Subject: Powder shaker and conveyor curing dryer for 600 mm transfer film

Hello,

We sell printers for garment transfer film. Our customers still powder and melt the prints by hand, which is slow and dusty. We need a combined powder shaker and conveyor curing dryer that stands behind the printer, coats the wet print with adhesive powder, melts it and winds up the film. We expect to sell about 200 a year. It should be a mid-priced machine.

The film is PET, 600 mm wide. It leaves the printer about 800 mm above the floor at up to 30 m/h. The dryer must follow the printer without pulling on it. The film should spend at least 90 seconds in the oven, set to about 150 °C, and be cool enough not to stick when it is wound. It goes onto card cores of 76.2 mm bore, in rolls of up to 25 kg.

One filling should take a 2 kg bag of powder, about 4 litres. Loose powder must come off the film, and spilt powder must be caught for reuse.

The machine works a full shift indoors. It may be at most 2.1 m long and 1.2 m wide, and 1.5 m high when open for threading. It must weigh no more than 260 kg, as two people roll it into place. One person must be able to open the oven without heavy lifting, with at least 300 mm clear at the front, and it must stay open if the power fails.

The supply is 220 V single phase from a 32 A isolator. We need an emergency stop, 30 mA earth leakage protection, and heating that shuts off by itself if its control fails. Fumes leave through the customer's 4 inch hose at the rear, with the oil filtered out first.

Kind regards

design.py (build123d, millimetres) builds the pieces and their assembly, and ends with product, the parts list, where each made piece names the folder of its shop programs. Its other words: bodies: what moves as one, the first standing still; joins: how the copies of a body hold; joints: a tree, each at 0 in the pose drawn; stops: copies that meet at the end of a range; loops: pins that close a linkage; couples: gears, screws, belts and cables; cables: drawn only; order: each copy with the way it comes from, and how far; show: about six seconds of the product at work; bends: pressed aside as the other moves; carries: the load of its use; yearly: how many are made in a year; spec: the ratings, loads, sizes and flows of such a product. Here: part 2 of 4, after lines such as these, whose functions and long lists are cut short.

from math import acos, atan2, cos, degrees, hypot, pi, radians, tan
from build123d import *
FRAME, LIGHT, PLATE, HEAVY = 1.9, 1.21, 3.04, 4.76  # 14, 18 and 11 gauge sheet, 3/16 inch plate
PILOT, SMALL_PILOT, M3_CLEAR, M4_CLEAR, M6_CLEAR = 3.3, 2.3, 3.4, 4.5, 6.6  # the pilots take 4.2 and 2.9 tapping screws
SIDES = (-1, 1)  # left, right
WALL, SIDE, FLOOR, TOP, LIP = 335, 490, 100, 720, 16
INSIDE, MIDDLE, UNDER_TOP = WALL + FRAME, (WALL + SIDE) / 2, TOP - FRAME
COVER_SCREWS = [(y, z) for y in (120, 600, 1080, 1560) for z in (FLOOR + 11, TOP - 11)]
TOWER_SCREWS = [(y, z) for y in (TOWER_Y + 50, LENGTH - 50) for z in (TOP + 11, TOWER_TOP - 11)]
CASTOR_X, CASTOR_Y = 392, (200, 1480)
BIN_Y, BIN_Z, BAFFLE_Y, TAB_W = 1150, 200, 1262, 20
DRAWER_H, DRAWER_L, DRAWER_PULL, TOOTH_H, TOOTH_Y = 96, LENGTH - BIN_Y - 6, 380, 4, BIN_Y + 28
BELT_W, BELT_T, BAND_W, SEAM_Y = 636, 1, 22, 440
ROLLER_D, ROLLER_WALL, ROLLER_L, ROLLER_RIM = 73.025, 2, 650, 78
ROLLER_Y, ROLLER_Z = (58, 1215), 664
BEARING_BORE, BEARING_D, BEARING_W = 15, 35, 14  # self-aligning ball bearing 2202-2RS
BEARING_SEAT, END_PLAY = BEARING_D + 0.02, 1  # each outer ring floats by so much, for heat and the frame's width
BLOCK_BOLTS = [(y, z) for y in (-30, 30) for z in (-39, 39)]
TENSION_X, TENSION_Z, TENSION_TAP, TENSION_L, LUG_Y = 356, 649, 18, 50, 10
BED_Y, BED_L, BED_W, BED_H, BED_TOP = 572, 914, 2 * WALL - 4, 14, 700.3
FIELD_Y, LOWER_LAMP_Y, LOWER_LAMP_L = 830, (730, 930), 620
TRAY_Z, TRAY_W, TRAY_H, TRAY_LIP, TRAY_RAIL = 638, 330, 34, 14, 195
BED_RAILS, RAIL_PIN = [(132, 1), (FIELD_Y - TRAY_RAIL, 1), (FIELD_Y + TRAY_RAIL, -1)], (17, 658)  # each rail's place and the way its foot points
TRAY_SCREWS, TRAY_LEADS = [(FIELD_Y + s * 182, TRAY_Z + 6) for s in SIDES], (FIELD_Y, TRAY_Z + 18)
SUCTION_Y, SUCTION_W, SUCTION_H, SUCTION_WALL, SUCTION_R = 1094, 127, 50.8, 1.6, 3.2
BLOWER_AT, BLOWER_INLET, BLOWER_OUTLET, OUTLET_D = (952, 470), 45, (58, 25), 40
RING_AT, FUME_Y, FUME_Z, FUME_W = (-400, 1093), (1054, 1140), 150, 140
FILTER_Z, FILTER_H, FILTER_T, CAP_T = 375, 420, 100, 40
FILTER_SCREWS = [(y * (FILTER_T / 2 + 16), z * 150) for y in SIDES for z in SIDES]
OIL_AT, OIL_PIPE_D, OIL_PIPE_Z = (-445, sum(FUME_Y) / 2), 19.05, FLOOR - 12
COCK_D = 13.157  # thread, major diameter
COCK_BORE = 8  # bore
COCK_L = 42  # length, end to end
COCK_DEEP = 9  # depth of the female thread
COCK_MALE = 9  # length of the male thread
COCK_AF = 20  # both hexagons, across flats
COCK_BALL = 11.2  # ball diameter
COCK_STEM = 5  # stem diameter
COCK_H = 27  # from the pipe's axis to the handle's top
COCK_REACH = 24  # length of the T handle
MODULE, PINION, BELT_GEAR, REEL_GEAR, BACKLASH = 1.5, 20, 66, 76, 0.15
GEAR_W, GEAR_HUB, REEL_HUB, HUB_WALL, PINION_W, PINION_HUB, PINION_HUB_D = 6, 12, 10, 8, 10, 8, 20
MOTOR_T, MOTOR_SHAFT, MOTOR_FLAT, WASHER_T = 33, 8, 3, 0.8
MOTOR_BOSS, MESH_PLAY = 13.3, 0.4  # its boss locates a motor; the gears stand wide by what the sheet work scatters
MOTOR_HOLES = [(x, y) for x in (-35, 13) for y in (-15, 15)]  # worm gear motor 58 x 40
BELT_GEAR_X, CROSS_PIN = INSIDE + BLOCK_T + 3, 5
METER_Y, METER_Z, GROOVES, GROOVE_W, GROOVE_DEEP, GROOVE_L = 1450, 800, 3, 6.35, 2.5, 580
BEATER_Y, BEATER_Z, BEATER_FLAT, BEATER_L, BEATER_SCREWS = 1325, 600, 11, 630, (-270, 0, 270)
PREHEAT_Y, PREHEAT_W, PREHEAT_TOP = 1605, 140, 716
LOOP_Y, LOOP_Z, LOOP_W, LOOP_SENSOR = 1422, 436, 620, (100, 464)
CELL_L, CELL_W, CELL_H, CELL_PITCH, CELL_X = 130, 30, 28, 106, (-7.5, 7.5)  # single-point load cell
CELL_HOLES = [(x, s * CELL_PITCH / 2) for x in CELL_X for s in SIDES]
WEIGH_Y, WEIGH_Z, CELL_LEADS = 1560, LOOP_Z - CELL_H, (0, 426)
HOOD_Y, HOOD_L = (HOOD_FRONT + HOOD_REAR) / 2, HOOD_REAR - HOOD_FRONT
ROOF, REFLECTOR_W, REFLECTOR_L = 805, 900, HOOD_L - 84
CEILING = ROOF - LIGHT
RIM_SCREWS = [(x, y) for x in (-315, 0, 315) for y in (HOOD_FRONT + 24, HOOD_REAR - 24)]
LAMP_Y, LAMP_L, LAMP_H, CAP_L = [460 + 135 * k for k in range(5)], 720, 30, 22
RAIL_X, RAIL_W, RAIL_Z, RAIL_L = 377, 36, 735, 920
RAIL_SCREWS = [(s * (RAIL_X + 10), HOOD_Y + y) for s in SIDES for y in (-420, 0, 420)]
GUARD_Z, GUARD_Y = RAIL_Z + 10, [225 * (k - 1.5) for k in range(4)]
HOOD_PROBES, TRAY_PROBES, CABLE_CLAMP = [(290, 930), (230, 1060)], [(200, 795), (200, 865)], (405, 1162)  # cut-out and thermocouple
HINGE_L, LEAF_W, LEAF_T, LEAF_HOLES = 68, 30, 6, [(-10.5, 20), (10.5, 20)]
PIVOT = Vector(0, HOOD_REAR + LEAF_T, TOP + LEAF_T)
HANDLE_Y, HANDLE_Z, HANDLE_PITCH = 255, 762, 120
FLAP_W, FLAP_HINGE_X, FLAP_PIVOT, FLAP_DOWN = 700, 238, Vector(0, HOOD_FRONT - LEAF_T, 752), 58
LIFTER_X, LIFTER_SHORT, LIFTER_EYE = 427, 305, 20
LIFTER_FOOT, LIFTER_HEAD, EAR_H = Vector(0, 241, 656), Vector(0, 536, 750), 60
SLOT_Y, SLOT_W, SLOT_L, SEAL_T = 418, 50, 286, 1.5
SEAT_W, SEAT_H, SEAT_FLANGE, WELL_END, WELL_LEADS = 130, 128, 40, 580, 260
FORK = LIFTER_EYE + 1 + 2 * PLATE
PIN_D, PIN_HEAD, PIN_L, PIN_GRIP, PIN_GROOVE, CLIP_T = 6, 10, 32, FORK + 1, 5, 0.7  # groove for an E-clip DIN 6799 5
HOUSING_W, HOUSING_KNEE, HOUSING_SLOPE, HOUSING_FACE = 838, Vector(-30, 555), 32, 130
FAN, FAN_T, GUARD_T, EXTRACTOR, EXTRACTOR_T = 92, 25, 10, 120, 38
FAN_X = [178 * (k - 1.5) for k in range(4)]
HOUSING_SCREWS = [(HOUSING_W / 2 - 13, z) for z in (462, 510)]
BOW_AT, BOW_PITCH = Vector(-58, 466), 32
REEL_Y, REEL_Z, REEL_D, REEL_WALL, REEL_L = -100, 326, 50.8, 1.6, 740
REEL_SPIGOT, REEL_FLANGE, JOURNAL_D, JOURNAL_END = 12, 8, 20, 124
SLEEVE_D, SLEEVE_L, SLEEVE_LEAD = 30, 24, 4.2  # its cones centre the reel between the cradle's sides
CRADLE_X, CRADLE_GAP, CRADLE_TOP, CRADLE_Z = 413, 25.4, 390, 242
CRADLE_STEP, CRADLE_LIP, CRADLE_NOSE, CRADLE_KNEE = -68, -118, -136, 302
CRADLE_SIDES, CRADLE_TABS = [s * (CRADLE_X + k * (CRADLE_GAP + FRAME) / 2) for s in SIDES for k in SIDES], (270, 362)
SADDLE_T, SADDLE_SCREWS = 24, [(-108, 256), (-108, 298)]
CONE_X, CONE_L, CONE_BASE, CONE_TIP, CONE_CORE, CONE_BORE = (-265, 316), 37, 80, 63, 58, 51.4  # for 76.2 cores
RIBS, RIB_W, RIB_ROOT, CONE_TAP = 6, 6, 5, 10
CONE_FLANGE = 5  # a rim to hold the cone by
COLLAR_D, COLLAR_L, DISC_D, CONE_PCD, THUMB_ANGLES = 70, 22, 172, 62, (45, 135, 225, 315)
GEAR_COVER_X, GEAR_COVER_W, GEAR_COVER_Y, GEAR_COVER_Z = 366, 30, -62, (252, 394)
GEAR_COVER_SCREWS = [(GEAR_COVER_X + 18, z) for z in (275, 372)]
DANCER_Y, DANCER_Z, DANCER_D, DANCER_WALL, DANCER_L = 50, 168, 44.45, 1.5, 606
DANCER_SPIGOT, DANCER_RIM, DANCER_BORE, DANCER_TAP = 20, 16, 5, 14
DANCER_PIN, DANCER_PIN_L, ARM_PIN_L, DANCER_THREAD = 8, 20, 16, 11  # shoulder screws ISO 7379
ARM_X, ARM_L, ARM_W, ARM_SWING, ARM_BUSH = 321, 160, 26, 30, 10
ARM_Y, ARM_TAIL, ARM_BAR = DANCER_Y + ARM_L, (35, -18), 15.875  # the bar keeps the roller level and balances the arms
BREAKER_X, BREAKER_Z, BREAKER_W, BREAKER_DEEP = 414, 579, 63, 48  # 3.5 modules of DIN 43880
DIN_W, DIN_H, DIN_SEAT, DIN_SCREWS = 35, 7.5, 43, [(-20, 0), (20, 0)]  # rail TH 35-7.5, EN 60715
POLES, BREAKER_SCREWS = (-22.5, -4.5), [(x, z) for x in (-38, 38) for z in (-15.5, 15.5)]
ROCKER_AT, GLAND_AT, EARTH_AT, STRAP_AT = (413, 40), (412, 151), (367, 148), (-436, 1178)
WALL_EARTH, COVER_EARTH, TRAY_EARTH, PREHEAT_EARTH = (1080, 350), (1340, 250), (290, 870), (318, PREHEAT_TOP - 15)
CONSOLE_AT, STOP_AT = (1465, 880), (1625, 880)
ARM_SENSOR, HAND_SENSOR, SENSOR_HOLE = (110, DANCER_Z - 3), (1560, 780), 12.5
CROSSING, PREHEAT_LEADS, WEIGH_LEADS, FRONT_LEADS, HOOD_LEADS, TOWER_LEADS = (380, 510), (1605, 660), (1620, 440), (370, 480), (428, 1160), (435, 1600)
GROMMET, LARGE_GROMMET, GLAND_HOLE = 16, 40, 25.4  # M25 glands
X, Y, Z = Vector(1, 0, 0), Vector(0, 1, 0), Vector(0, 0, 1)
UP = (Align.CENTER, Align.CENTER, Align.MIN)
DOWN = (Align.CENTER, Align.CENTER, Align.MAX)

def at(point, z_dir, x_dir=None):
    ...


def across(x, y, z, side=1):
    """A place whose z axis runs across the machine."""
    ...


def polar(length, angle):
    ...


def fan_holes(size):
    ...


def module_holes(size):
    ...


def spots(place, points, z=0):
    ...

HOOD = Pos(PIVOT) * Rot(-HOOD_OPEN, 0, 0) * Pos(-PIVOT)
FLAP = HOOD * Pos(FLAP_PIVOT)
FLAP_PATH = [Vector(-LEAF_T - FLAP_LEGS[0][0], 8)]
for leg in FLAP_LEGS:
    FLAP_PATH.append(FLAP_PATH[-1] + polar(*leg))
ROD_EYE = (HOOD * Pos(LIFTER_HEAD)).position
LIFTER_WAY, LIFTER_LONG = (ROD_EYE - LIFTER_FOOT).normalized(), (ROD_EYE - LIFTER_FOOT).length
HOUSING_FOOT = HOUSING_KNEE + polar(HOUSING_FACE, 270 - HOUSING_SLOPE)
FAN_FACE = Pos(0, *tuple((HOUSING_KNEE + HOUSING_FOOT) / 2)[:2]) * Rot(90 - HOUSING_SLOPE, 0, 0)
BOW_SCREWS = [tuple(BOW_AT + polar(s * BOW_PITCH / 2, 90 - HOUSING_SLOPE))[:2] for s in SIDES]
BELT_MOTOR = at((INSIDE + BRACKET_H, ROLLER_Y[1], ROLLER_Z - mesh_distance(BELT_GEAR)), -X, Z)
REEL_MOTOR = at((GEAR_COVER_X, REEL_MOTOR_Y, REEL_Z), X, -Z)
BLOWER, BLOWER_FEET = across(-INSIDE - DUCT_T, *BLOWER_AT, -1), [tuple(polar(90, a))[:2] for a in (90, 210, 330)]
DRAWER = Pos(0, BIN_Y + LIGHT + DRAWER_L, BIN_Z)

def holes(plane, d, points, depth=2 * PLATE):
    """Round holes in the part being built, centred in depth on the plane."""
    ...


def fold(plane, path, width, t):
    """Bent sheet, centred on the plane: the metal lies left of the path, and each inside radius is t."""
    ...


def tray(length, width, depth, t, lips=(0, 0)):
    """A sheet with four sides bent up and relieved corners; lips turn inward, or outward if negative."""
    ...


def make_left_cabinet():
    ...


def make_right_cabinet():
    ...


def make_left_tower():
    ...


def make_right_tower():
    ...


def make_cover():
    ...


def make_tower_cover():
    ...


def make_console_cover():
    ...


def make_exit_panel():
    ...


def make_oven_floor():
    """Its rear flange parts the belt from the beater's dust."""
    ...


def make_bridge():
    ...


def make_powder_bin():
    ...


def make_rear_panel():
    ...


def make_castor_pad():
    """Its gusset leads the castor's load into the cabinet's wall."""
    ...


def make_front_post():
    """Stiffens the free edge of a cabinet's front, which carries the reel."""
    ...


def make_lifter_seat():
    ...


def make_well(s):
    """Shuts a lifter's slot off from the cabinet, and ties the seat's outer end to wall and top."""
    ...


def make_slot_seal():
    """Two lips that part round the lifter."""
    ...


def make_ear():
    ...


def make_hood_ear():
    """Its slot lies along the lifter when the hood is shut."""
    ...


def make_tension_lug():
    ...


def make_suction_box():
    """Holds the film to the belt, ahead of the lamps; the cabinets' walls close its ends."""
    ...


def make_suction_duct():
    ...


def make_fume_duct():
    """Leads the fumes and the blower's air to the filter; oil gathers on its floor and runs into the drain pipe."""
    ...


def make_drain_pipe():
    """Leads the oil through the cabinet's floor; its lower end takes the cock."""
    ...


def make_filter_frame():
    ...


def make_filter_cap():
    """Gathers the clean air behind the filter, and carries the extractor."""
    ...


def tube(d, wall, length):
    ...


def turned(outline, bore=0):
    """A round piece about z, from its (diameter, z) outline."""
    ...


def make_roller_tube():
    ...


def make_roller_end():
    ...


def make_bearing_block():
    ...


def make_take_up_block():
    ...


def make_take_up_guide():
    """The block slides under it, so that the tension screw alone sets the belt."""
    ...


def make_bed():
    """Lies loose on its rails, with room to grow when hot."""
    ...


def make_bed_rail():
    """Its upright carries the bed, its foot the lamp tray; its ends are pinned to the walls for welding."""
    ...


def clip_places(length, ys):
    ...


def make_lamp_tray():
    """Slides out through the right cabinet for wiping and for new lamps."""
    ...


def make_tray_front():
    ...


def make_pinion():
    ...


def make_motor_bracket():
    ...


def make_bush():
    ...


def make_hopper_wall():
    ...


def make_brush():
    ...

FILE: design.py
def make_reflector():
    roof = Plane.XY.offset(ROOF)
    with BuildPart() as reflector:
        with Locations(at((0, HOOD_Y, ROOF), -Z, X)):
            add(tray(REFLECTOR_W, REFLECTOR_L, ROOF - TOP - LIGHT, LIGHT, (-14, -27)))
        holes(Plane.XY.offset(TOP), M4_CLEAR, RIM_SCREWS)
        holes(roof, SMALL_PILOT, [*clip_places(LAMP_L, LAMP_Y), *RAIL_SCREWS, CABLE_CLAMP])
        holes(roof, M4_CLEAR, [*HOOD_PROBES, STRAP_AT])
        with Locations(*[(s * LIFTER_X, LIFTER_HEAD.Y, ROOF) for s in SIDES]):
            Box(FORK + 8, 64, 2 * LIGHT, mode=Mode.SUBTRACT)
    return reflector.part


def make_lamp_rail():
    with BuildPart() as rail:
        add(fold(Plane.XZ, [(RAIL_X - RAIL_W, RAIL_Z), (RAIL_X, RAIL_Z), (RAIL_X, CEILING - LIGHT), (RAIL_X + 18, CEILING - LIGHT)], RAIL_L, LIGHT))
        holes(Plane.XY.offset(CEILING), M3_CLEAR, [(x, y - HOOD_Y) for x, y in RAIL_SCREWS])
        holes(Plane.YZ.offset(RAIL_X), 3, [(y, GUARD_Z) for y in GUARD_Y])
    return rail.part


def make_flap():
    with BuildPart() as flap:
        add(fold(Plane.YZ, FLAP_PATH, FLAP_W - 2 * LIGHT, LIGHT))
        holes(Plane.XZ.offset(LEAF_T), M4_CLEAR, [(s * FLAP_HINGE_X + x, z) for s in SIDES for x, z in LEAF_HOLES])
    return flap.part


def make_flap_cheek():
    heel = [Vector(LEAF_T, z).rotate(Axis.Z, -FLAP_DOWN) for z in (-25, -14)]  # stops the flap on the hood's front
    with BuildPart() as cheek:
        with BuildSketch(Plane.YZ):
            Polygon(*FLAP_PATH[1:], (-42, 68), (-53, 32), FLAP_PATH[0] - 2 * X, *heel, align=None)
            fillet(vertices(), 2 * LIGHT)
        extrude(amount=LIGHT / 2, both=True)
    return cheek.part


def make_fan_housing():
    with BuildPart() as housing:
        add(fold(Plane.YZ, [HOUSING_KNEE + (18, 0), HOUSING_KNEE, HOUSING_FOOT, HOUSING_FOOT + (22, 0)], HOUSING_W - 2 * LIGHT, LIGHT))
        holes(Plane(FAN_FACE), FAN - 4, [(x, 0) for x in FAN_X])
        holes(Plane(FAN_FACE), M4_CLEAR, [(x + u, v) for x in FAN_X for u, v in fan_holes(FAN)])
    return housing.part


def make_fan_housing_end(s):
    half, low, high = HOUSING_W / 2, HOUSING_FOOT.Y, HOUSING_KNEE.Y
    path = [(s * half, HOUSING_FOOT.X), (s * half, 0), (s * (half - 22), 0)][::s]
    with BuildPart() as end:
        add(fold(Plane.XY.offset((low + high) / 2), path, high - low, LIGHT))
        with BuildSketch(Plane.YZ):
            Polygon((0, low), (0, high), HOUSING_KNEE, HOUSING_FOOT, align=None)
            fillet(vertices().filter_by(lambda v: v.X < -1), 2 * LIGHT)
        extrude(amount=SIDE, both=True, mode=Mode.INTERSECT)
        holes(Plane.XZ, PILOT, [(s * x, z) for x, z in HOUSING_SCREWS])
        holes(Plane.YZ.offset(s * half), M4_CLEAR, BOW_SCREWS)
    return end.part

def make_cradle_side():
    with BuildPart() as side:
        with BuildSketch(Plane.YZ):
            Polygon((0, CRADLE_Z), (0, CRADLE_TOP), (CRADLE_STEP, CRADLE_TOP), (CRADLE_STEP, REEL_Z - 2), (CRADLE_LIP, REEL_Z - 2),
                    (CRADLE_NOSE, CRADLE_KNEE), (CRADLE_NOSE, CRADLE_Z), align=None)
            fillet(vertices().filter_by(lambda v: v.X < -1), 2 * FRAME)
            with Locations((REEL_Y, REEL_Z)):
                Circle(JOURNAL_D / 2 + 0.7, mode=Mode.SUBTRACT)
            with Locations(*[(FRAME / 2, z) for z in CRADLE_TABS]):
                Rectangle(FRAME, TAB_W)
        extrude(amount=FRAME / 2, both=True)
        holes(Plane.YZ, M4_CLEAR, SADDLE_SCREWS)
    return side.part


def make_cradle_cap():
    return fold(Plane.YZ, [(0, CRADLE_TOP), (CRADLE_STEP, CRADLE_TOP), (CRADLE_STEP, REEL_Z - 2)], CRADLE_GAP, FRAME)


def make_cradle_nose():
    return fold(Plane.YZ, [(CRADLE_LIP - 1.5, REEL_Z - 4), (CRADLE_NOSE, CRADLE_KNEE), (CRADLE_NOSE, CRADLE_Z), (0, CRADLE_Z)], CRADLE_GAP, FRAME)


def make_saddle(d):
    """Plain bearing of the reel, open at the top."""
    with BuildPart() as saddle:
        with BuildSketch(Plane.YZ):
            with Locations((CRADLE_LIP + 1, CRADLE_Z + FRAME)):
                Rectangle(CRADLE_STEP - CRADLE_LIP - 2, REEL_Z - 2 - CRADLE_Z - FRAME, align=Align.MIN)
            with Locations((REEL_Y, REEL_Z + 0.15)):
                Circle(d / 2 + 0.15, mode=Mode.SUBTRACT)
        extrude(amount=SADDLE_T / 2, both=True)
        holes(Plane.YZ, PILOT, SADDLE_SCREWS, 2 * SADDLE_T)
    return saddle.part


def make_gear_cover():
    low, high = GEAR_COVER_Z
    with BuildPart() as box:
        with Locations(across(GEAR_COVER_X, GEAR_COVER_Y / 2, (low + high) / 2)):
            add(tray(-GEAR_COVER_Y, high - low, GEAR_COVER_W, FRAME))
        holes(Plane(REEL_MOTOR), M4_CLEAR, MOTOR_HOLES)
        holes(Plane(REEL_MOTOR), MOTOR_BOSS, [(0, 0)])
        holes(Plane.XZ, PILOT, GEAR_COVER_SCREWS)
        with Locations((REEL_L / 2 + REEL_FLANGE + GEAR_W / 2, GEAR_COVER_Y, REEL_Z + 6.5)):
            Box(15, 2 * FRAME, 113, mode=Mode.SUBTRACT)  # the reel's gear reaches in here, with room to be lifted and to land aside
    return box.part


def make_reel_tube():
    return tube(REEL_D, REEL_WALL, REEL_L)


def reel_end_outline():
    spigot, journal = REEL_D - 2 * REEL_WALL - 0.4, JOURNAL_D - 0.02
    return [(spigot - 2, -REEL_SPIGOT), (spigot, 1 - REEL_SPIGOT), (spigot, 0), (REEL_D, 0), (REEL_D, REEL_FLANGE - 3),
            (REEL_D - 6, REEL_FLANGE), (journal, REEL_FLANGE), (journal, JOURNAL_END - 1), (journal - 2, JOURNAL_END)]


def make_reel_end():
    return turned(reel_end_outline())


SLEEVE_BORE = JOURNAL_D + 0.04
SLEEVE_OUTLINE = [(SLEEVE_D - 2 * cone, s * (SLEEVE_L / 2 - SLEEVE_LEAD + cone)) for s in SIDES for cone in (0, SLEEVE_LEAD)[::s]]
CONE_OUTLINE = [(CONE_BASE, 0), (CONE_BASE, CONE_FLANGE), (CONE_TIP, CONE_L)]
CONE_SCREWS = [tuple(polar(CONE_PCD / 2, 120 * k))[:2] for k in range(3)]


def make_sleeve():
    return turned(SLEEVE_OUTLINE, SLEEVE_BORE)


def rib_section():
    with BuildSketch() as star:
        Circle(CONE_CORE / 2)
        with PolarLocations(CONE_BASE / 2, RIBS):
            Rectangle(CONE_BASE / 2, RIB_W)
        fillet(vertices().filter_by(lambda v: hypot(v.X, v.Y) < CONE_TIP / 2), RIB_ROOT)
    return star.sketch


def make_cone():
    with BuildPart() as cone:
        extrude(rib_section(), amount=CONE_L)
        Cylinder(CONE_BASE / 2, CONE_FLANGE, align=UP)
        add(turned(CONE_OUTLINE, CONE_BORE), mode=Mode.INTERSECT)
        holes(Plane.XY, 3, CONE_SCREWS, 2 * CONE_TAP)
    return cone.part


def make_collar():
    with BuildPart() as collar:
        Cylinder(COLLAR_D / 2, COLLAR_L, align=DOWN)
        Hole(CONE_BORE / 2)
        with Locations(*CONE_SCREWS):
            Hole(M3_CLEAR / 2)
        for angle in THUMB_ANGLES:
            holes(Plane.YZ.rotated((0, 0, angle)).offset(COLLAR_D / 2), 6, [(0, -COLLAR_L / 2)], COLLAR_D / 2)
    return collar.part


def make_disc():
    with BuildPart() as disc:
        Cylinder(DISC_D / 2, FRAME, align=DOWN)
        Hole(CONE_BORE / 2 + 0.2)
        with Locations(*CONE_SCREWS):
            Hole(M3_CLEAR / 2)
    return disc.part


def make_tension_tube():
    return tube(DANCER_D, DANCER_WALL, DANCER_L)


def tension_end_outline():
    spigot = DANCER_D - 2 * DANCER_WALL - 0.3
    return [(spigot - 2, -DANCER_SPIGOT), (spigot, 2 - DANCER_SPIGOT), (spigot, 0), (DANCER_D, 0), (DANCER_D, DANCER_RIM)]


def make_tension_end():
    with BuildPart() as end:
        add(turned(tension_end_outline(), DANCER_BORE))
        holes(Plane.XY.offset(DANCER_RIM), 6, [(0, 0)], 2 * DANCER_TAP)
    return end.part


def make_swing_arm():
    with BuildPart() as arm:
        with BuildSketch():
            for end in (Vector(-ARM_L, 0), Vector(ARM_TAIL)):
                SlotCenterPoint(end / 2, end, ARM_W)
        extrude(amount=HEAVY / 2, both=True)
        holes(Plane.XY, ARM_BUSH, [(0, 0), (-ARM_L, 0)])
        holes(Plane.XY, ARM_BAR + 0.3, [ARM_TAIL])
    return arm.part


def make_arm_bar():
    with BuildPart() as bar:
        Cylinder(ARM_BAR / 2, 2 * (ARM_X + HEAVY), rotation=(0, 90, 0))
    return bar.part


def make_breaker_plate():
    with BuildPart() as plate:
        with BuildSketch():
            RectangleRounded(88, 44, 2)
        extrude(amount=-HEAVY)
        holes(Plane.XY, 4, BREAKER_SCREWS + DIN_SCREWS, 2 * HEAVY)
    return plate.part


# Bought parts


def make_screw(d, length, head_d, head_h, key=0):
    """Round-headed screw with a hexagon socket, or a cross recess if it takes no key."""
    with BuildPart() as screw:
        Cylinder(head_d / 2, head_h, align=UP)
        fillet(edges().group_by(Axis.Z)[-1], 0.3 if head_h >= d else 0.7 * head_h)
        Cylinder(d / 2, length, align=DOWN)
        with BuildSketch(Plane.XY.offset(head_h)):
            if key:
                RegularPolygon(key / 2, 6, major_radius=False)
            else:
                Rectangle(d, d / 4)
                Rectangle(d / 4, d)
        extrude(amount=-0.6 * head_h, mode=Mode.SUBTRACT)
    return screw.part


def make_nut(d, flats, height):
    with BuildPart() as nut:
        with BuildSketch():
            RegularPolygon(flats / 2, 6, major_radius=False)
            Circle(d / 2, mode=Mode.SUBTRACT)
        extrude(amount=height)
    return nut.part


def make_lock_nut():
    with BuildPart() as nut:
        add(make_nut(12, 18, 10.8))
        add(turned([(16.9, 10.8), (14.4, 14.4)], 12))
    return nut.part


def make_bolt(d, length, flats, height):
    with BuildPart() as bolt:
        with BuildSketch():
            RegularPolygon(flats / 2, 6, major_radius=False)
        extrude(amount=height)
        Cylinder(d / 2, length, align=DOWN)
    return bolt.part


def make_set_screw(d, length):
    return turned([(d - 1, -length), (d, 0.5 - length), (d, 0)])


def make_ring(bore, d, height):
    return turned([(d, 0), (d, height)], bore)


def make_outer_ring():
    with BuildPart() as ring:
        add(make_ring(20.5, BEARING_D, BEARING_W))
        with Locations((0, 0, 0), (0, 0, BEARING_W)):
            Cylinder(BEARING_D / 2 - 3, 0.6, mode=Mode.SUBTRACT)  # the seals lie back
    return ring.part


def make_thumb_screw():
    return turned([(5, -14), (6, -13.5), (6, 0), (16, 0), (16, 4), (14, 5)])


def make_pivot_pin():
    with BuildPart() as pin:
        Cylinder(PIN_HEAD / 2, 2, align=UP)
        Cylinder(PIN_D / 2, PIN_L, align=DOWN)
        chamfer(edges().group_by(Axis.Z)[0], 0.5)
        with BuildSketch(Plane.XY.offset(-PIN_GRIP)):
            Circle(PIN_D / 2)
            Circle(PIN_GROOVE / 2, mode=Mode.SUBTRACT)
        extrude(amount=-0.8, mode=Mode.SUBTRACT)
    return pin.part


def make_shoulder_screw(length):
    """Its shoulder bears on z = 0."""
    with BuildPart() as pin:
        with Locations((0, 0, length)):
            add(make_screw(DANCER_PIN, length, 13, 5.5, 4))
        Cylinder(3, DANCER_THREAD, align=DOWN)
    return pin.part


def make_arm_bush():
    return turned([(15, -1), (15, 0), (ARM_BUSH, 0), (ARM_BUSH, 4.5)], DANCER_PIN + 0.06)


def make_e_clip():
    with BuildPart() as clip:
        add(make_ring(PIN_GROOVE, 11, CLIP_T))
        Box(11, 4.1, 2 * CLIP_T, align=(Align.MIN, Align.CENTER, Align.CENTER), mode=Mode.SUBTRACT)
    return clip.part


def make_grommet(hole):
    return turned([(hole + 3.5, -FRAME - 1.5), (hole + 3.5, -FRAME), (hole, -FRAME), (hole, 0), (hole + 3.5, 0), (hole + 3.5, 1.5)], 0.75 * hole)


def make_hole_plug():
    with BuildPart() as plug:
        add(turned([(18.9, -8.7), (20.8, -FRAME - 1), (19.9, -FRAME), (19.9, 0), (24, 0), (24, 0.6), (18, 1.3), (8, 1.6)]))
        Cylinder(8.75, 8.7, align=DOWN, mode=Mode.SUBTRACT)
        with Locations((0, 0, -0.8)), PolarLocations(10, 6):
            Box(6, 2, 8, align=DOWN, mode=Mode.SUBTRACT)
    return plug.part


def make_end_cap():
    with BuildPart() as cap:
        Cylinder(11.5, 29, align=DOWN)
        fillet(edges().group_by(Axis.Z)[-1], 4)
        with Locations((0, 0, -3)):
            Cylinder(0.97 * JOURNAL_D / 2, 29, align=DOWN, mode=Mode.SUBTRACT)
    return cap.part


def make_castor():
    with BuildPart() as castor:
        add(turned([(46, -78), (66, -60), (72, -8), (72, 0), (12, 0), (12, 20)]))
        with Locations((40, 0, -55)):
            Box(36, 34, 50)
        with Locations((58, 0, 25 - FLOOR)):
            Cylinder(25, 24, rotation=(90, 0, 0))
    return castor.part


def make_castor_foot():
    return turned([(60, -FLOOR), (60, 10 - FLOOR), (40, -78)])


def make_belt(width=BELT_W, inner=ROLLER_D, t=BELT_T):
    with BuildPart() as belt:
        with BuildSketch(Plane.YZ):
            with Locations((sum(ROLLER_Y) / 2, ROLLER_Z)):
                SlotCenterToCenter(ROLLER_Y[1] - ROLLER_Y[0], inner + 2 * t)
                SlotCenterToCenter(ROLLER_Y[1] - ROLLER_Y[0], inner, mode=Mode.SUBTRACT)
        extrude(amount=width / 2, both=True)
    return belt.part


def make_belt_edge():
    return make_belt(BAND_W, ROLLER_D + 2 * BELT_T, 0.6)


def make_belt_seam():
    with BuildPart() as seam:
        Box(BELT_W - 2 * BAND_W, 24, 0.8, align=UP)
        with Locations((0, 0, 1.5)):
            Cylinder(1.4, BELT_W - 2 * BAND_W, rotation=(0, 90, 0))
    return seam.part


def make_lamp(length):
    end = length / 2
    return turned([(18, -end), (18, CAP_L - end), (15, CAP_L - end), (15, end - CAP_L), (18, end - CAP_L), (18, end)])


def make_lamp_clip():
    with BuildPart() as clip:
        with BuildSketch(Plane.YZ):
            for grow, mode in ((0.6, Mode.ADD), (0, Mode.SUBTRACT)):
                with Locations((0, LAMP_H)):
                    Circle(9 + grow, mode=mode)
                with Locations((0, 0.6 - grow)):
                    Rectangle(11 + 2 * grow, LAMP_H, align=(Align.CENTER, Align.MIN), mode=mode)
            with Locations((0, LAMP_H + 4)):
                Rectangle(30, 10, align=(Align.CENTER, Align.MIN), mode=Mode.SUBTRACT)
        extrude(amount=7, both=True)
        holes(Plane.XY, 3.2, [(0, 0)])
    return clip.part


def make_cable_clamp():
    with BuildPart() as clamp:
        with Locations((0, -14, 10)):
            Cylinder(10, 12, rotation=(0, 90, 0))
            Cylinder(8, 12, rotation=(0, 90, 0), mode=Mode.SUBTRACT)
        with Locations((0, -4, 0)):
            Box(12, 20, LIGHT, align=UP)
        holes(Plane.XY, M3_CLEAR, [(0, 0)])
    return clamp.part


def make_lamp_guard():
    """Its cross wires stand in the rails' holes; bowed by hand, it comes out for a change of lamps."""
    with BuildPart() as guard:
        with Locations(*[(0, y) for y in GUARD_Y]):
            Cylinder(1, 2 * RAIL_X + 10, rotation=(0, 90, 0))
        with Locations(*[(x, 0, 1.4) for x in range(-315, 316, 30)]):
            Cylinder(0.6, 690, rotation=(90, 0, 0))
        with Locations(*[(s * (RAIL_X - 3), 0, 2) for s in SIDES]):
            Cylinder(1.5, 690, rotation=(90, 0, 0))
    return guard.part


def make_insulation():
    with BuildPart() as slab:
        Box(REFLECTOR_W, 286, 25, align=DOWN)
    return slab.part


def make_leaf(s):
    """Half a hinge on the x axis: s = -1 has the outer knuckles and the pin, s = 1 the middle knuckle."""
    knuckles, length = ((-HINGE_L * 3 / 8, HINGE_L * 3 / 8), HINGE_L / 4) if s < 0 else ((0,), HINGE_L / 2 - 0.4)
    with BuildPart() as leaf:
        with Locations((0, (LEAF_W + LEAF_T + 0.2) / 2, s * LEAF_T / 2)):
            Box(HINGE_L, LEAF_W - LEAF_T - 0.2, LEAF_T)
        for x in knuckles:
            with Locations((x, 0, 0)):
                Cylinder(LEAF_T - 0.2, length, rotation=(0, 90, 0))
            with Locations((x, LEAF_T, s * LEAF_T / 2)):
                Box(length, LEAF_T, LEAF_T)
        Cylinder(3 + 0.02 * s, HINGE_L, rotation=(0, 90, 0), mode=Mode.ADD if s < 0 else Mode.SUBTRACT)
        holes(Plane.XY, 4, LEAF_HOLES, 3 * LEAF_T)
    return leaf.part


def make_handle():
    end = HANDLE_PITCH / 2
    with BuildPart() as handle:
        with BuildSketch(Plane.XZ):
            Polygon((-end - 14, 0), (-end + 10, 0), (-end + 16, 24), (end - 16, 24), (end - 10, 0), (end + 14, 0), (end + 2, 34), (-end - 2, 34), align=None)
            fillet(vertices().filter_by(lambda v: v.Y > 1), 5)
        extrude(amount=13, both=True)
        holes(Plane.XY, 6, [(-end, 0), (end, 0)], 2 * 12)
    return handle.part


def make_bow():
    r = BOW_PITCH / 2
    with BuildPart() as bow:
        with BuildLine(Plane.XZ):
            Line((-r, 0), (-r, 9))
            ThreePointArc((-r, 9), (0, 9 + r), (r, 9))
            Line((r, 9), (r, 0))
        with BuildSketch():
            with Locations((-r, 0)):
                Circle(4.5)
        sweep()
        holes(Plane.XY, 4, [(-r, 0), (r, 0)], 2 * 7)
    return bow.part


def make_lifter_tube():
    top = LIFTER_SHORT - 17
    with BuildPart() as housing:
        with BuildSketch(Plane.XY.offset(44)):
            RectangleRounded(33, 33, 9)
        extrude(amount=top - 44)
        with BuildSketch(Plane.XY.offset(top)):  # end cap
            RectangleRounded(35, 35, 10)
        extrude(amount=-12)
        Cylinder(LIFTER_EYE / 2 + 0.1, top, align=UP, mode=Mode.SUBTRACT)
    return housing.part


def make_lifter_drive():
    with BuildPart() as drive:
        with BuildSketch(Plane.XY.offset(14)):
            with Locations((-19, 0)):
                SlotCenterToCenter(38, 44)
        extrude(amount=30)
        with Locations((-38, 0, 44)):
            Cylinder(17, 58, align=UP)
        Box(LIFTER_EYE, LIFTER_EYE, 14, align=UP)
        Cylinder(LIFTER_EYE / 2, LIFTER_EYE, rotation=(90, 0, 0))
        holes(Plane.XZ, PIN_D + 0.4, [(0, 0)], 2 * LIFTER_EYE)
    return drive.part


def make_lifter_rod():
    with BuildPart() as rod:
        add(turned([(LIFTER_EYE, 44 - LIFTER_SHORT), (LIFTER_EYE, 8), (LIFTER_EYE - 4, 10)]))
        holes(Plane.XZ, PIN_D + 0.4, [(0, 0)], 2 * LIFTER_EYE)
    return rod.part


def make_gear_motor():
    with BuildPart() as motor:
        with BuildSketch():
            with Locations((-11, 0)):
                RectangleRounded(58, 40, 3)
        extrude(amount=-MOTOR_T)
        Cylinder(6.5, 1, align=UP)
        with Locations((-66, 0, -MOTOR_T / 2)):
            Cylinder(15.75, 52, rotation=(0, 90, 0))
        with Locations(*[(-96, 10 * s, -MOTOR_T / 2) for s in SIDES]):
            Box(8, 0.5, 2.8)  # tags
        holes(Plane.XY, MOTOR_SHAFT + 0.1, [(0, 0)], 60)
        holes(Plane.XY, 4, MOTOR_HOLES, 2 * 6)
    return motor.part


def make_motor_shaft():
    with BuildPart() as shaft:
        add(turned([(MOTOR_SHAFT - 0.02, -30), (MOTOR_SHAFT - 0.02, 15)]))
        with Locations((MOTOR_FLAT + 2, 0, 3)):
            Box(4, MOTOR_SHAFT, 12, align=UP, mode=Mode.SUBTRACT)
    return shaft.part


def make_fan_frame(size, depth):
    """The outlet lies on z = 0."""
    with BuildPart() as frame:
        with BuildSketch():
            RectangleRounded(size, size, 4)
            Circle(size / 2 - 2, mode=Mode.SUBTRACT)
        extrude(amount=depth)
        Cylinder(0.2 * size, 3, align=UP)
        Box(size - 2, 4, 3, align=UP)
        Box(4, size - 2, 3, align=UP)
        Cylinder(2, depth - 4, align=UP)
        holes(Plane.XY, 4.3, fan_holes(size), 2 * depth)
    return frame.part


def make_fan_rotor(size, depth):
    with BuildPart() as rotor:
        with Locations((0, 0, depth / 2 + 1.3)):
            Cylinder(0.2 * size, depth - 4)
            with PolarLocations(0.31 * size, 7):
                Box(0.26 * size, 0.26 * size, 1.2, rotation=(38, 0, 0))
        holes(Plane.XY, 4.1, [(0, 0)], 2 * depth - 7)
    return rotor.part


def make_fan_guard():
    with BuildPart() as guard:
        with BuildSketch():
            RectangleRounded(97, 97, 4)
            Circle(45.5, mode=Mode.SUBTRACT)
        extrude(amount=GUARD_T)
        with BuildSketch(Plane.XY.offset(GUARD_T)):
            for r in (41, 35, 29, 23):
                Circle(r + 1.1)
                Circle(r - 1.1, mode=Mode.SUBTRACT)
            with PolarLocations(0, 4, angular_range=180), GridLocations(0, 6, 1, 2):
                Rectangle(93, 1.6)
            Circle(17)
        extrude(amount=-2.5)
        holes(Plane.XY, 3, fan_holes(FAN), 2 * (GUARD_T - 0.6))
    return guard.part


def make_guard_foam():
    with BuildPart() as foam:
        Cylinder(45.5, GUARD_T - 2.5, align=UP)
    return foam.part


def make_filter():
    """A cassette with foam on both faces; its front plate lies on z = 0."""
    with BuildPart() as cassette:
        Box(FILTER_T, FILTER_H, FUME_W - 1, align=DOWN)
        with Locations(*[(0, 0, -14 - 8 * k) for k in range(15)]):  # the porous pack
            Box(FILTER_T, FILTER_H - 20, 6, mode=Mode.SUBTRACT)
        Box(FILTER_T + 48, FILTER_H, 1.5, align=UP)
        holes(Plane.XY, M4_CLEAR, FILTER_SCREWS)
    return cassette.part


def make_blower():
    """Its inlet lies on z = 0; the wheel is left out."""
    with BuildPart() as blower:
        Cylinder(80, 48, align=UP)
        Cylinder(45, 100, align=UP)
        with Locations(*BLOWER_FEET):
            Box(26, 26, 4, align=UP)
        with BuildSketch(Plane.YZ):
            with Locations(BLOWER_OUTLET):
                Circle(OUTLET_D / 2)
        extrude(amount=112)
        with Locations((0, 0, 4)):
            Cylinder(76, 40, align=UP, mode=Mode.SUBTRACT)
        holes(Plane.YZ.offset(60), OUTLET_D - 4, [BLOWER_OUTLET], 120)
        holes(Plane.XY, BLOWER_INLET, [(0, 0)], 10)
        holes(Plane.XY, M4_CLEAR, BLOWER_FEET, 10)
    return blower.part


def make_cock_body():
    with BuildPart() as body:
        with BuildSketch(Plane.YZ.offset(COCK_MALE - COCK_L / 2)):
            Circle(COCK_AF / 2 - 0.5)
        extrude(amount=COCK_L - COCK_MALE - 1)
        with BuildSketch(Plane.YZ.offset(COCK_L / 2)):
            RegularPolygon(COCK_AF / 2, 6, major_radius=False)
        extrude(amount=-COCK_DEEP - 2)
        with BuildSketch(Plane.YZ.offset(COCK_MALE - COCK_L / 2)):  # a second hexagon, to screw the male end in
            RegularPolygon(COCK_AF / 2, 6, major_radius=False)
        extrude(amount=5)
        with BuildSketch(Plane.YZ.offset(-COCK_L / 2)):
            Circle(COCK_D / 2)
        extrude(amount=COCK_MALE + 1)
        chamfer(body.edges().group_by(Axis.X)[0], 0.06 * COCK_D)
        Cylinder(COCK_STEM / 2 + 2.5, 0.62 * COCK_H, align=(Align.CENTER, Align.CENTER, Align.MIN))  # the stem's neck
        with Locations(Rotation(0, 90, 0)):
            Cylinder(COCK_BORE / 2, COCK_L, mode=Mode.SUBTRACT)
        with Locations(Location(((COCK_L - COCK_DEEP) / 2, 0, 0), (0, 90, 0))):
            Cylinder(COCK_D / 2, COCK_DEEP, mode=Mode.SUBTRACT)
        Sphere(COCK_BALL / 2 + 0.15, mode=Mode.SUBTRACT)
        Cylinder(COCK_STEM / 2 + 0.1, COCK_H, align=(Align.CENTER, Align.CENTER, Align.MIN), mode=Mode.SUBTRACT)
    return body.part

def make_cock_handle():
    low = 0.62 * COCK_H + 0.3
    with BuildPart() as handle:
        Sphere(COCK_BALL / 2)
        Cylinder(COCK_STEM / 2, low + 1, align=(Align.CENTER, Align.CENTER, Align.MIN))
        with Locations(Rotation(0, 90, 0)):
            Cylinder(COCK_BORE / 2, COCK_L, mode=Mode.SUBTRACT)
        with BuildSketch(Plane.XY.offset(low)):
            Circle(COCK_STEM / 2 + 2.5)
            SlotOverall(COCK_REACH, 5.5)
        extrude(amount=COCK_H - low)
        fillet(handle.faces().sort_by(Axis.Z)[-1].edges(), 0.8)
        with Locations((0, 0, COCK_H)):  # the screw that holds it on the stem
            Cylinder(2.2, 2.4, mode=Mode.SUBTRACT)
            with Locations((0, 0, -0.7)):
                Cylinder(2, 1.2)
                Box(2.6, 0.6, 1.4, mode=Mode.SUBTRACT)
    return handle.part


def make_load_cell():
    """It stands on a pad at its rear end, and carries the load on one at its front."""
    with BuildPart() as cell:
        with Locations((0, 0, 3)):
            Box(CELL_W, CELL_L, CELL_H - 6, align=UP)
        with Locations((0, CELL_PITCH / 2, 0), (0, -CELL_PITCH / 2, CELL_H - 3)):
            Box(CELL_W, CELL_L - CELL_PITCH, 3, align=UP)
        holes(Plane.XY, 6, CELL_HOLES, 2 * CELL_H)
    return cell.part


def make_heater_mat():
    with BuildPart() as mat:
        Box(600, 100, 1.5, align=DOWN)
    return mat.part


def make_breaker():
    """Its shoulders lie on z = 0, behind the panel."""
    with BuildPart() as breaker:
        Box(BREAKER_W, 85, BREAKER_DEEP, align=DOWN)
        Box(BREAKER_W, 45, 7, align=UP)
        with Locations((0, 0, -DIN_SEAT)):  # its hook and its latch reach behind the rail's lips
            Box(BREAKER_W, DIN_W + 0.2, 1.1, align=DOWN, mode=Mode.SUBTRACT)
            Box(BREAKER_W, DIN_W - 3, DIN_H, align=DOWN, mode=Mode.SUBTRACT)
        with Locations((4.5, 0, 7)):
            Box(0.6, 45, 2, mode=Mode.SUBTRACT)  # joint to the leakage module
        holes(Plane.XY.offset(7), 4, [(x, 8) for x in POLES], 2)
    return breaker.part


def make_breaker_rail():
    with BuildPart() as rail:
        path = [(-DIN_W / 2, -1), (-13.5, -1), (-13.5, -DIN_H), (13.5, -DIN_H), (13.5, -1), (DIN_W / 2, -1)]
        add(fold(Plane.YZ, path, BREAKER_W, 1))
        holes(Plane.XY.offset(-DIN_H), M4_CLEAR, DIN_SCREWS)
    return rail.part


def make_breaker_toggle():
    with BuildPart() as toggle:
        with Locations((sum(POLES) / 2, -2, 7)):
            Box(33, 8, 9, align=UP)
        with Locations(*[(x, -9, 7) for x in POLES]):
            Box(11, 8, 5, align=UP)
    return toggle.part


def make_breaker_button(size):
    with BuildPart() as button:
        with BuildSketch():
            RectangleRounded(size, size, size / 4)
        extrude(amount=2.5)
    return button.part


def snap_body(width, height, depth, panel):
    """The body of a unit that snaps into a cut-out, with a wedge on two sides."""
    with BuildPart() as body:
        Box(width, height, depth, align=DOWN)
        with BuildSketch(Plane.YZ):
            Polygon((height / 2, -panel), (height / 2 + 0.7, -panel - 0.3), (height / 2, -panel - 7), align=None)
            mirror(about=Plane.YZ)
        extrude(amount=5, both=True)
    return body.part


def make_rocker_switch():
    with BuildPart() as switch:
        add(snap_body(21.7, 18.9, 12.5, FRAME))
        Box(24, 21, 2, align=UP)
        with Locations((0, 0, -12.5)), GridLocations(11, 12, 2, 2):
            Box(4.8, 0.8, 7.5, align=DOWN)
    return switch.part


def make_rocker():
    with BuildPart() as rocker:
        with BuildSketch(Plane.YZ):
            Polygon((-8, 2), (8, 2), (8, 5.5), (0, 4), (-8, 5.5), align=None)
        extrude(amount=9.5, both=True)
    return rocker.part


def make_gland():
    with BuildPart() as gland:
        add(turned([(25, -10), (25, 0), (28, 0), (28, 23), (24, 28), (18, 30)], 13))
        with Locations((0, 0, 0), (0, 0, 9)):
            add(make_nut(25, 30, 7))
    return gland.part


def make_cut_out():
    with BuildPart() as switch:
        add(turned([(4, -6), (4, 0), (16, 0), (16, 13)]))
        with Locations((0, -5, 13), (0, 5, 13)):
            Box(6.3, 0.8, 9, align=UP)
    return switch.part


def make_thermocouple():
    return turned([(4, -6), (4, 0), (10, 0), (10, 8), (3, 8), (3, 40)])


def terminals(size):
    """Three terminals at each end of a module."""
    return [(s * (size[0] / 2 - 17), k * size[1] / 3) for s in SIDES for k in (-1, 0, 1)]


def make_module(size):  # contactor, relay, supply or fuse block on its foot plate
    length, width, height = size
    with BuildPart() as module:
        Box(length, width, 3, align=UP)
        Box(length - 24, width, height - 3, align=UP)
        with Locations(*terminals(size)):
            Cylinder(3.5, height, align=UP)
        holes(Plane.XY, M4_CLEAR, module_holes(size))
    return module.part


def make_controller():
    with BuildPart() as panel:
        add(snap_body(191.7, 137.7, 32, LIGHT))
        Box(204, 148, 5, align=UP)
        with Locations((0, 0, 5)):
            Box(154, 86, 1, mode=Mode.SUBTRACT)  # screen
        with Locations((0, -55, -32), (0, 55, -32)):
            Box(170, 12, 10, align=DOWN)  # terminal strips
    return panel.part


def make_stop_body():
    with BuildPart() as body:
        add(turned([(22, -13), (22, 0), (29.5, 0), (29.5, 10), (27.5, 11)]))
        holes(Plane.XY.offset(11), 18.3, [(0, 0)], 12)
    return body.part


def make_stop_head():
    with BuildPart() as head:
        add(turned([(18, 10.2), (18, 20), (40, 20), (40, 39)]))
        fillet(edges().group_by(Axis.Z)[-1], 9.5)
    return head.part


def make_stop_contacts():
    with BuildPart() as contacts:
        with Locations((0, 0, -13)):
            Box(29.5, 29.5, 6, align=DOWN)
        with Locations((0, 0, -19)), GridLocations(10, 0, 2, 1):
            Box(9.7, 38, 28, align=DOWN)
    return contacts.part


# Places that several pieces share
ROLLER_ENDS = [(y, s) for y in ROLLER_Y for s in SIDES]
BLOCKS = [across(s * INSIDE, y, ROLLER_Z, s) for y, s in ROLLER_ENDS]
PINIONS = [m * Pos(0, 0, FRAME + 1 + PINION_HUB + PINION_W) * Rot(180, 0, 0) for m in (BELT_MOTOR, REEL_MOTOR)]
BELT_WHEEL = across(BELT_GEAR_X, ROLLER_Y[1], ROLLER_Z)
REEL_WHEEL = across(REEL_L / 2 + REEL_FLANGE, REEL_Y, REEL_Z) * Rot(0, 0, 180 + 180 / REEL_GEAR)
BEATER, METER = Pos(0, BEATER_Y, BEATER_Z), Pos(0, METER_Y, METER_Z) * Rot(180, 0, 0)
SHAFTS = [(BEATER_Y, BEATER_Z), (METER_Y, METER_Z)]
BUSHES = [across(-INSIDE, *p, -1) for p in SHAFTS]
CONES = [Pos(x, REEL_Y, REEL_Z) * Rot(35, 0, 0) * across(0, 0, 0, -s) for x, s in zip(CONE_X, SIDES)]
THUMBS = [c * Rot(0, 0, a) * at((REEL_D / 2 + 14, 0, -FRAME - COLLAR_L / 2), X) for c in CONES for a in THUMB_ANGLES]
LIFTERS = [at(LIFTER_FOOT + s * LIFTER_X * X, LIFTER_WAY, LIFTER_WAY.rotate(Axis.X, 90)) for s in SIDES]
EYES = [(eye + s * LIFTER_X * X, k * s) for eye, k in ((LIFTER_FOOT, -1), (ROD_EYE, 1)) for s in SIDES]
EAR_X = [s * LIFTER_X + k * (FORK - PLATE) / 2 for s in SIDES for k in SIDES]
HOOD_HINGES = [Pos(PIVOT + s * MIDDLE * X) for s in SIDES]
HOOD_LEAVES = [HOOD * h * Rot(90, 0, 0) for h in HOOD_HINGES]
FLAP_HINGES = [FLAP * Pos(s * FLAP_HINGE_X, 0, 0) * Rot(90, 0, 0) for s in SIDES]
HANDLES = [HOOD * across(s * SIDE, HANDLE_Y, HANDLE_Z, s) for s in SIDES] + [DRAWER * at((0, 0, DRAWER_H / 2), Y, X)]
PROBES = [HOOD * at((*p, CEILING), -Z, X) for p in HOOD_PROBES] + spots(Pos(0, 0, TRAY_Z + LIGHT), TRAY_PROBES)
CLIPS = [HOOD * at((*p, CEILING), -Z, X) for p in clip_places(LAMP_L, LAMP_Y)] + spots(Pos(0, 0, TRAY_Z + LIGHT), clip_places(LOWER_LAMP_L, LOWER_LAMP_Y))
FANS = [FAN_FACE * Pos(x, 0, -LIGHT - FAN_T) for x in FAN_X]
CELL = Pos(0, LOOP_Y + CELL_PITCH / 2, WEIGH_Z)
SENSORS = [across(WALL, *ARM_SENSOR, -1), at((LOOP_SENSOR[0], WEIGH_Y, LOOP_SENSOR[1]), -Y, X), across(WALL, *HAND_SENSOR, -1)]
BOWS = [at((s * HOUSING_W / 2, BOW_AT.X, BOW_AT.Y), s * X, Z.rotate(Axis.X, -HOUSING_SLOPE)) for s in SIDES]
CASTORS = [Pos(s * CASTOR_X, y, FLOOR) for s in SIDES for y in CASTOR_Y]
BREAKER = at((BREAKER_X, FRAME, BREAKER_Z), -Y, X)
CONSOLE, STOP = across(SIDE, *CONSOLE_AT), across(SIDE, *STOP_AT)
EARTHS = [  # the face under each earth screw's head, and the sheet's thickness
    (HOOD * at((*STRAP_AT, CEILING), -Z), LIGHT), (at((*STRAP_AT, TOP - FRAME), -Z), FRAME), (across(WALL, *WALL_EARTH, -1), FRAME),
    (at((*TRAY_EARTH, TRAY_Z), -Z), LIGHT), (at((PREHEAT_EARTH[0], PREHEAT_Y + PREHEAT_W / 2, PREHEAT_EARTH[1]), Y), FRAME),
    *[(across(s * SIDE, *COVER_EARTH, s), LIGHT) for s in SIDES]]
TURN, FLIP = Rot(0, 0, 180), Rot(180, 0, 0)
COCK = Pos(*OIL_AT, OIL_PIPE_Z + COCK_MALE - COCK_L / 2) * TURN * Rot(0, 90, 0)


def front(x, z, y=0):
    return at((x, y, z), -Y, X)


GLANDS = [front(*GLAND_AT), at((*HOOD_LEADS, UNDER_TOP), -Z, Y)]
GROMMETS = [across(-INSIDE, *CROSSING, -1), *[across(INSIDE, *p) for p in (CROSSING, WEIGH_LEADS, PREHEAT_LEADS)], front(*FRONT_LEADS),
            across(INSIDE + FRAME, *TRAY_LEADS), at((CELL_LEADS[0], WEIGH_Y + FRAME, CELL_LEADS[1]), Y),
            *[at((s * LIFTER_X, WELL_LEADS, UNDER_TOP - SEAT_H - FRAME), -Z) for s in SIDES]]


if __name__ == "__main__":
    tapping, long_tapping, clip_screw = make_screw(4.2, 9.5, 8, 3.1), make_screw(4.2, 19, 8, 3.1), make_screw(2.9, 6.5, 5.6, 2.4)
    m4x6, m4x8, m4x10, m4_nut = make_screw(4, 6, 8, 3.1), make_screw(4, 8, 7, 4, 3), make_screw(4, 10, 8, 3.1), make_nut(4, 7, 3.2)
    motor_screw, fan_screw, m5x12 = make_screw(4, 8, 7.6, 2.2, 2.5), make_screw(3.9, 35, 7.5, 2.8), make_screw(5, 12, 9.5, 2.75, 3)
    m6_bolt, m6x10, m6_nut, m3x30 = make_bolt(6, 16, 10, 4), make_screw(6, 10, 10.5, 3.3, 4), make_nut(6, 10, 5.2), make_screw(3, 30, 5.5, 3, 2.5)
    m4x60, exhaust_screw, m4_grub, m6_grub = make_screw(4, 60, 7, 4, 3), make_screw(4.2, 50, 8, 3.1), make_set_screw(4, 8), make_set_screw(6, 8)
    m12_nut, thin_nut, sensor, washer, toothed = make_lock_nut(), make_nut(12, 18, 6), make_bolt(12, 40, 17, 4), make_ring(4.3, 9, WASHER_T), make_ring(4.3, 8, 0.5)
    inner_ring, outer_ring = make_ring(BEARING_BORE, 20.4, BEARING_W), make_outer_ring()
    side_cover, pad, seat, ear, lug = make_cover(), make_castor_pad(), make_lifter_seat(), make_ear(), make_tension_lug()
    cradle_side, cradle_cap, cradle_nose, hopper_wall, brush = make_cradle_side(), make_cradle_cap(), make_cradle_nose(), make_hopper_wall(), make_brush()
    roller_tube, roller_end, bed_rail, belt_edge = make_roller_tube(), make_roller_end(), make_bed_rail(), make_belt_edge()
    motor, motor_shaft, bracket, pinion, bush = make_gear_motor(), make_motor_shaft(), make_motor_bracket(), make_pinion(), make_bush()
    fixed_leaf, moving_leaf, handle, cheek, rail = make_leaf(-1), make_leaf(1), make_handle(), make_flap_cheek(), make_lamp_rail()
    lamp, lower_lamp, clip, cut_out, wool = make_lamp(LAMP_L), make_lamp(LOWER_LAMP_L), make_lamp_clip(), make_cut_out(), make_insulation()
    drive, lifter_tube, rod, pin, e_clip = make_lifter_drive(), make_lifter_tube(), make_lifter_rod(), make_pivot_pin(), make_e_clip()
    fan, rotor, guard, foam, bow = make_fan_frame(FAN, FAN_T), make_fan_rotor(FAN, FAN_T), make_fan_guard(), make_guard_foam(), make_bow()
    reel_end, cone, collar, disc, thumb, cap = make_reel_end(), make_cone(), make_collar(), make_disc(), make_thumb_screw(), make_end_cap()
    castor, foot, plug, grommet, tension_end = make_castor(), make_castor_foot(), make_hole_plug(), make_grommet(GROMMET), make_tension_end()
    assembly = Compound(children=[
        Location() * make_left_cabinet(),  # Left cabinet-1
        Location() * make_right_cabinet(),  # Right cabinet-1
        Location() * make_left_tower(),  # Left tower-1
        Location() * make_right_tower(),  # Right tower-1
        Location() * make_exit_panel(),  # Exit panel-1
        Location() * make_oven_floor(),  # Oven floor-1
        Location() * make_bridge(),  # Bridge-1
        Location() * make_powder_bin(),  # Powder bin-1
        Location() * make_rear_panel(),  # Rear panel-1
        *[c * Pos(0, 0, FRAME) * (TURN if c.position.X < 0 else Pos()) * pad for c in CASTORS],  # Castor pad
        *[c * Rot(0, 0, 65) * castor for c in CASTORS],  # Castor
        *[c * foot for c in CASTORS],  # Castor foot
        *[c * Pos(0, 0, FRAME + PLATE) * m12_nut for c in CASTORS],  # Castor nut
        *[at((s * (SIDE - LIGHT), FRAME, (FLOOR + TOP) / 2), s * Z, s * X) * make_front_post() for s in SIDES],  # Front post
        *[Pos(s * (INSIDE + SEAT_W / 2), LIFTER_FOOT.Y - EAR_H, UNDER_TOP) * seat for s in SIDES],  # Lifter seat
        Location() * make_well(-1),  # Left well-1
        Location() * make_well(1),  # Right well-1
        *[Pos(s * LIFTER_X, SLOT_Y, UNDER_TOP) * make_slot_seal() for s in SIDES],  # Slot seal
        *[across(x, LIFTER_FOOT.Y, LIFTER_FOOT.Z) * ear for x in EAR_X],  # Ear
        *[HOOD * at(LIFTER_HEAD + x * X, X, -Z) * make_hood_ear() for x in EAR_X],  # Hood ear
        *[at((s * TENSION_X, LUG_Y + HEAVY / 2, TENSION_Z), -s * Y, s * X) * lug for s in SIDES],  # Tension lug
        *[Pos(x, 0, 0) * cradle_side for x in CRADLE_SIDES],  # Cradle side
        *[Pos(s * CRADLE_X, 0, 0) * cradle_cap for s in SIDES],  # Cradle cap
        *[Pos(s * CRADLE_X, 0, 0) * cradle_nose for s in SIDES],  # Cradle nose
        Pos(-CRADLE_X + (CRADLE_GAP - SADDLE_T) / 2, 0, 0) * make_saddle(JOURNAL_D),  # Left saddle-1
        Pos(CRADLE_X - (CRADLE_GAP - SADDLE_T) / 2, 0, 0) * make_saddle(SLEEVE_D),  # Right saddle-1
        *[across(s * (CRADLE_X - CRADLE_GAP / 2 - FRAME), *p, -s) * long_tapping for s in SIDES for p in SADDLE_SCREWS],  # Saddle screw
        *[Pos(s * (SIDE - LIGHT / 2), 0, 0) * side_cover for s in SIDES],  # Cover
        Pos(LIGHT / 2 - SIDE, 0, 0) * make_tower_cover(),  # Tower cover-1
        Pos(SIDE - LIGHT / 2, 0, 0) * make_console_cover(),  # Console cover-1

        *[across(s * SIDE, *p, s) * tapping for s in SIDES for p in COVER_SCREWS + TOWER_SCREWS],  # Cover screw

        *[Pos(0, y, ROLLER_Z) * roller_tube for y in ROLLER_Y],  # Roller tube
        *[across(s * ROLLER_L / 2, y, ROLLER_Z, s) * roller_end for y, s in ROLLER_ENDS],  # Roller end
        *[b * make_take_up_block() for b in BLOCKS[:2]],  # Take-up block
        *[b * make_take_up_guide() for b in BLOCKS[:2]],  # Take-up guide
        *[b * make_bearing_block() for b in BLOCKS[2:]],  # Bearing block
        *[b * Pos(0, 0, -END_PLAY) * inner_ring for b in BLOCKS],  # Inner ring
        *[b * Pos(0, 0, -END_PLAY) * outer_ring for b in BLOCKS],  # Outer ring
        *[p * FLIP * m6_bolt for b in BLOCKS for p in spots(b, BLOCK_BOLTS, -FRAME)],  # Block bolt
        *[p * m6_nut for b in BLOCKS[:2] for p in spots(b, BLOCK_BOLTS, FRAME)],  # Guide nut
        *[front(s * TENSION_X, TENSION_Z, LUG_Y) * make_screw(6, TENSION_L, 10, 6, 5) for s in SIDES],  # Tension screw
        *[front(s * TENSION_X, TENSION_Z) * plug for s in SIDES],  # Hole plug
        *[across(s * (INSIDE + SEAT_W + FRAME), LIFTER_FOOT.Y, LIFTER_FOOT.Z, s) * plug for s in SIDES],  # Hole plug
        *[Pos(0, y, 0) * (TURN if k < 0 else Pos()) * bed_rail for y, k in BED_RAILS],  # Bed rail
        Location() * make_bed(),  # Bed-1
        Location() * make_lamp_tray(),  # Lamp tray-1
        Location() * make_tray_front(),  # Tray front-1
        *[across(INSIDE + FRAME, *p) * tapping for p in TRAY_SCREWS],  # Tray screw
        Location() * make_belt(),  # Belt-1
        *[Pos(s * (BELT_W - BAND_W) / 2, 0, 0) * belt_edge for s in SIDES],  # Belt edge
        Pos(0, SEAM_Y, ROLLER_Z + ROLLER_D / 2 + BELT_T) * make_belt_seam(),  # Belt seam-1

        Pos(0, SUCTION_Y, BED_TOP - SUCTION_H / 2) * make_suction_box(),  # Suction box-1
        Location() * make_suction_duct(),  # Suction duct-1
        BLOWER * make_blower(),  # Blower-1
        *[p * tapping for p in spots(BLOWER, BLOWER_FEET, 4)],  # Blower screw
        Location() * make_fume_duct(),  # Fume duct-1
        Pos(*OIL_AT, OIL_PIPE_Z) * make_drain_pipe(),  # Drain pipe-1
        COCK * make_cock_body(),  # Drain cock-1
        COCK * Rot(0, 0, -90) * make_cock_handle(),  # Cock handle-1
        Location() * make_filter_frame(),  # Filter frame-1
        Location() * make_filter_cap(),  # Filter cap-1
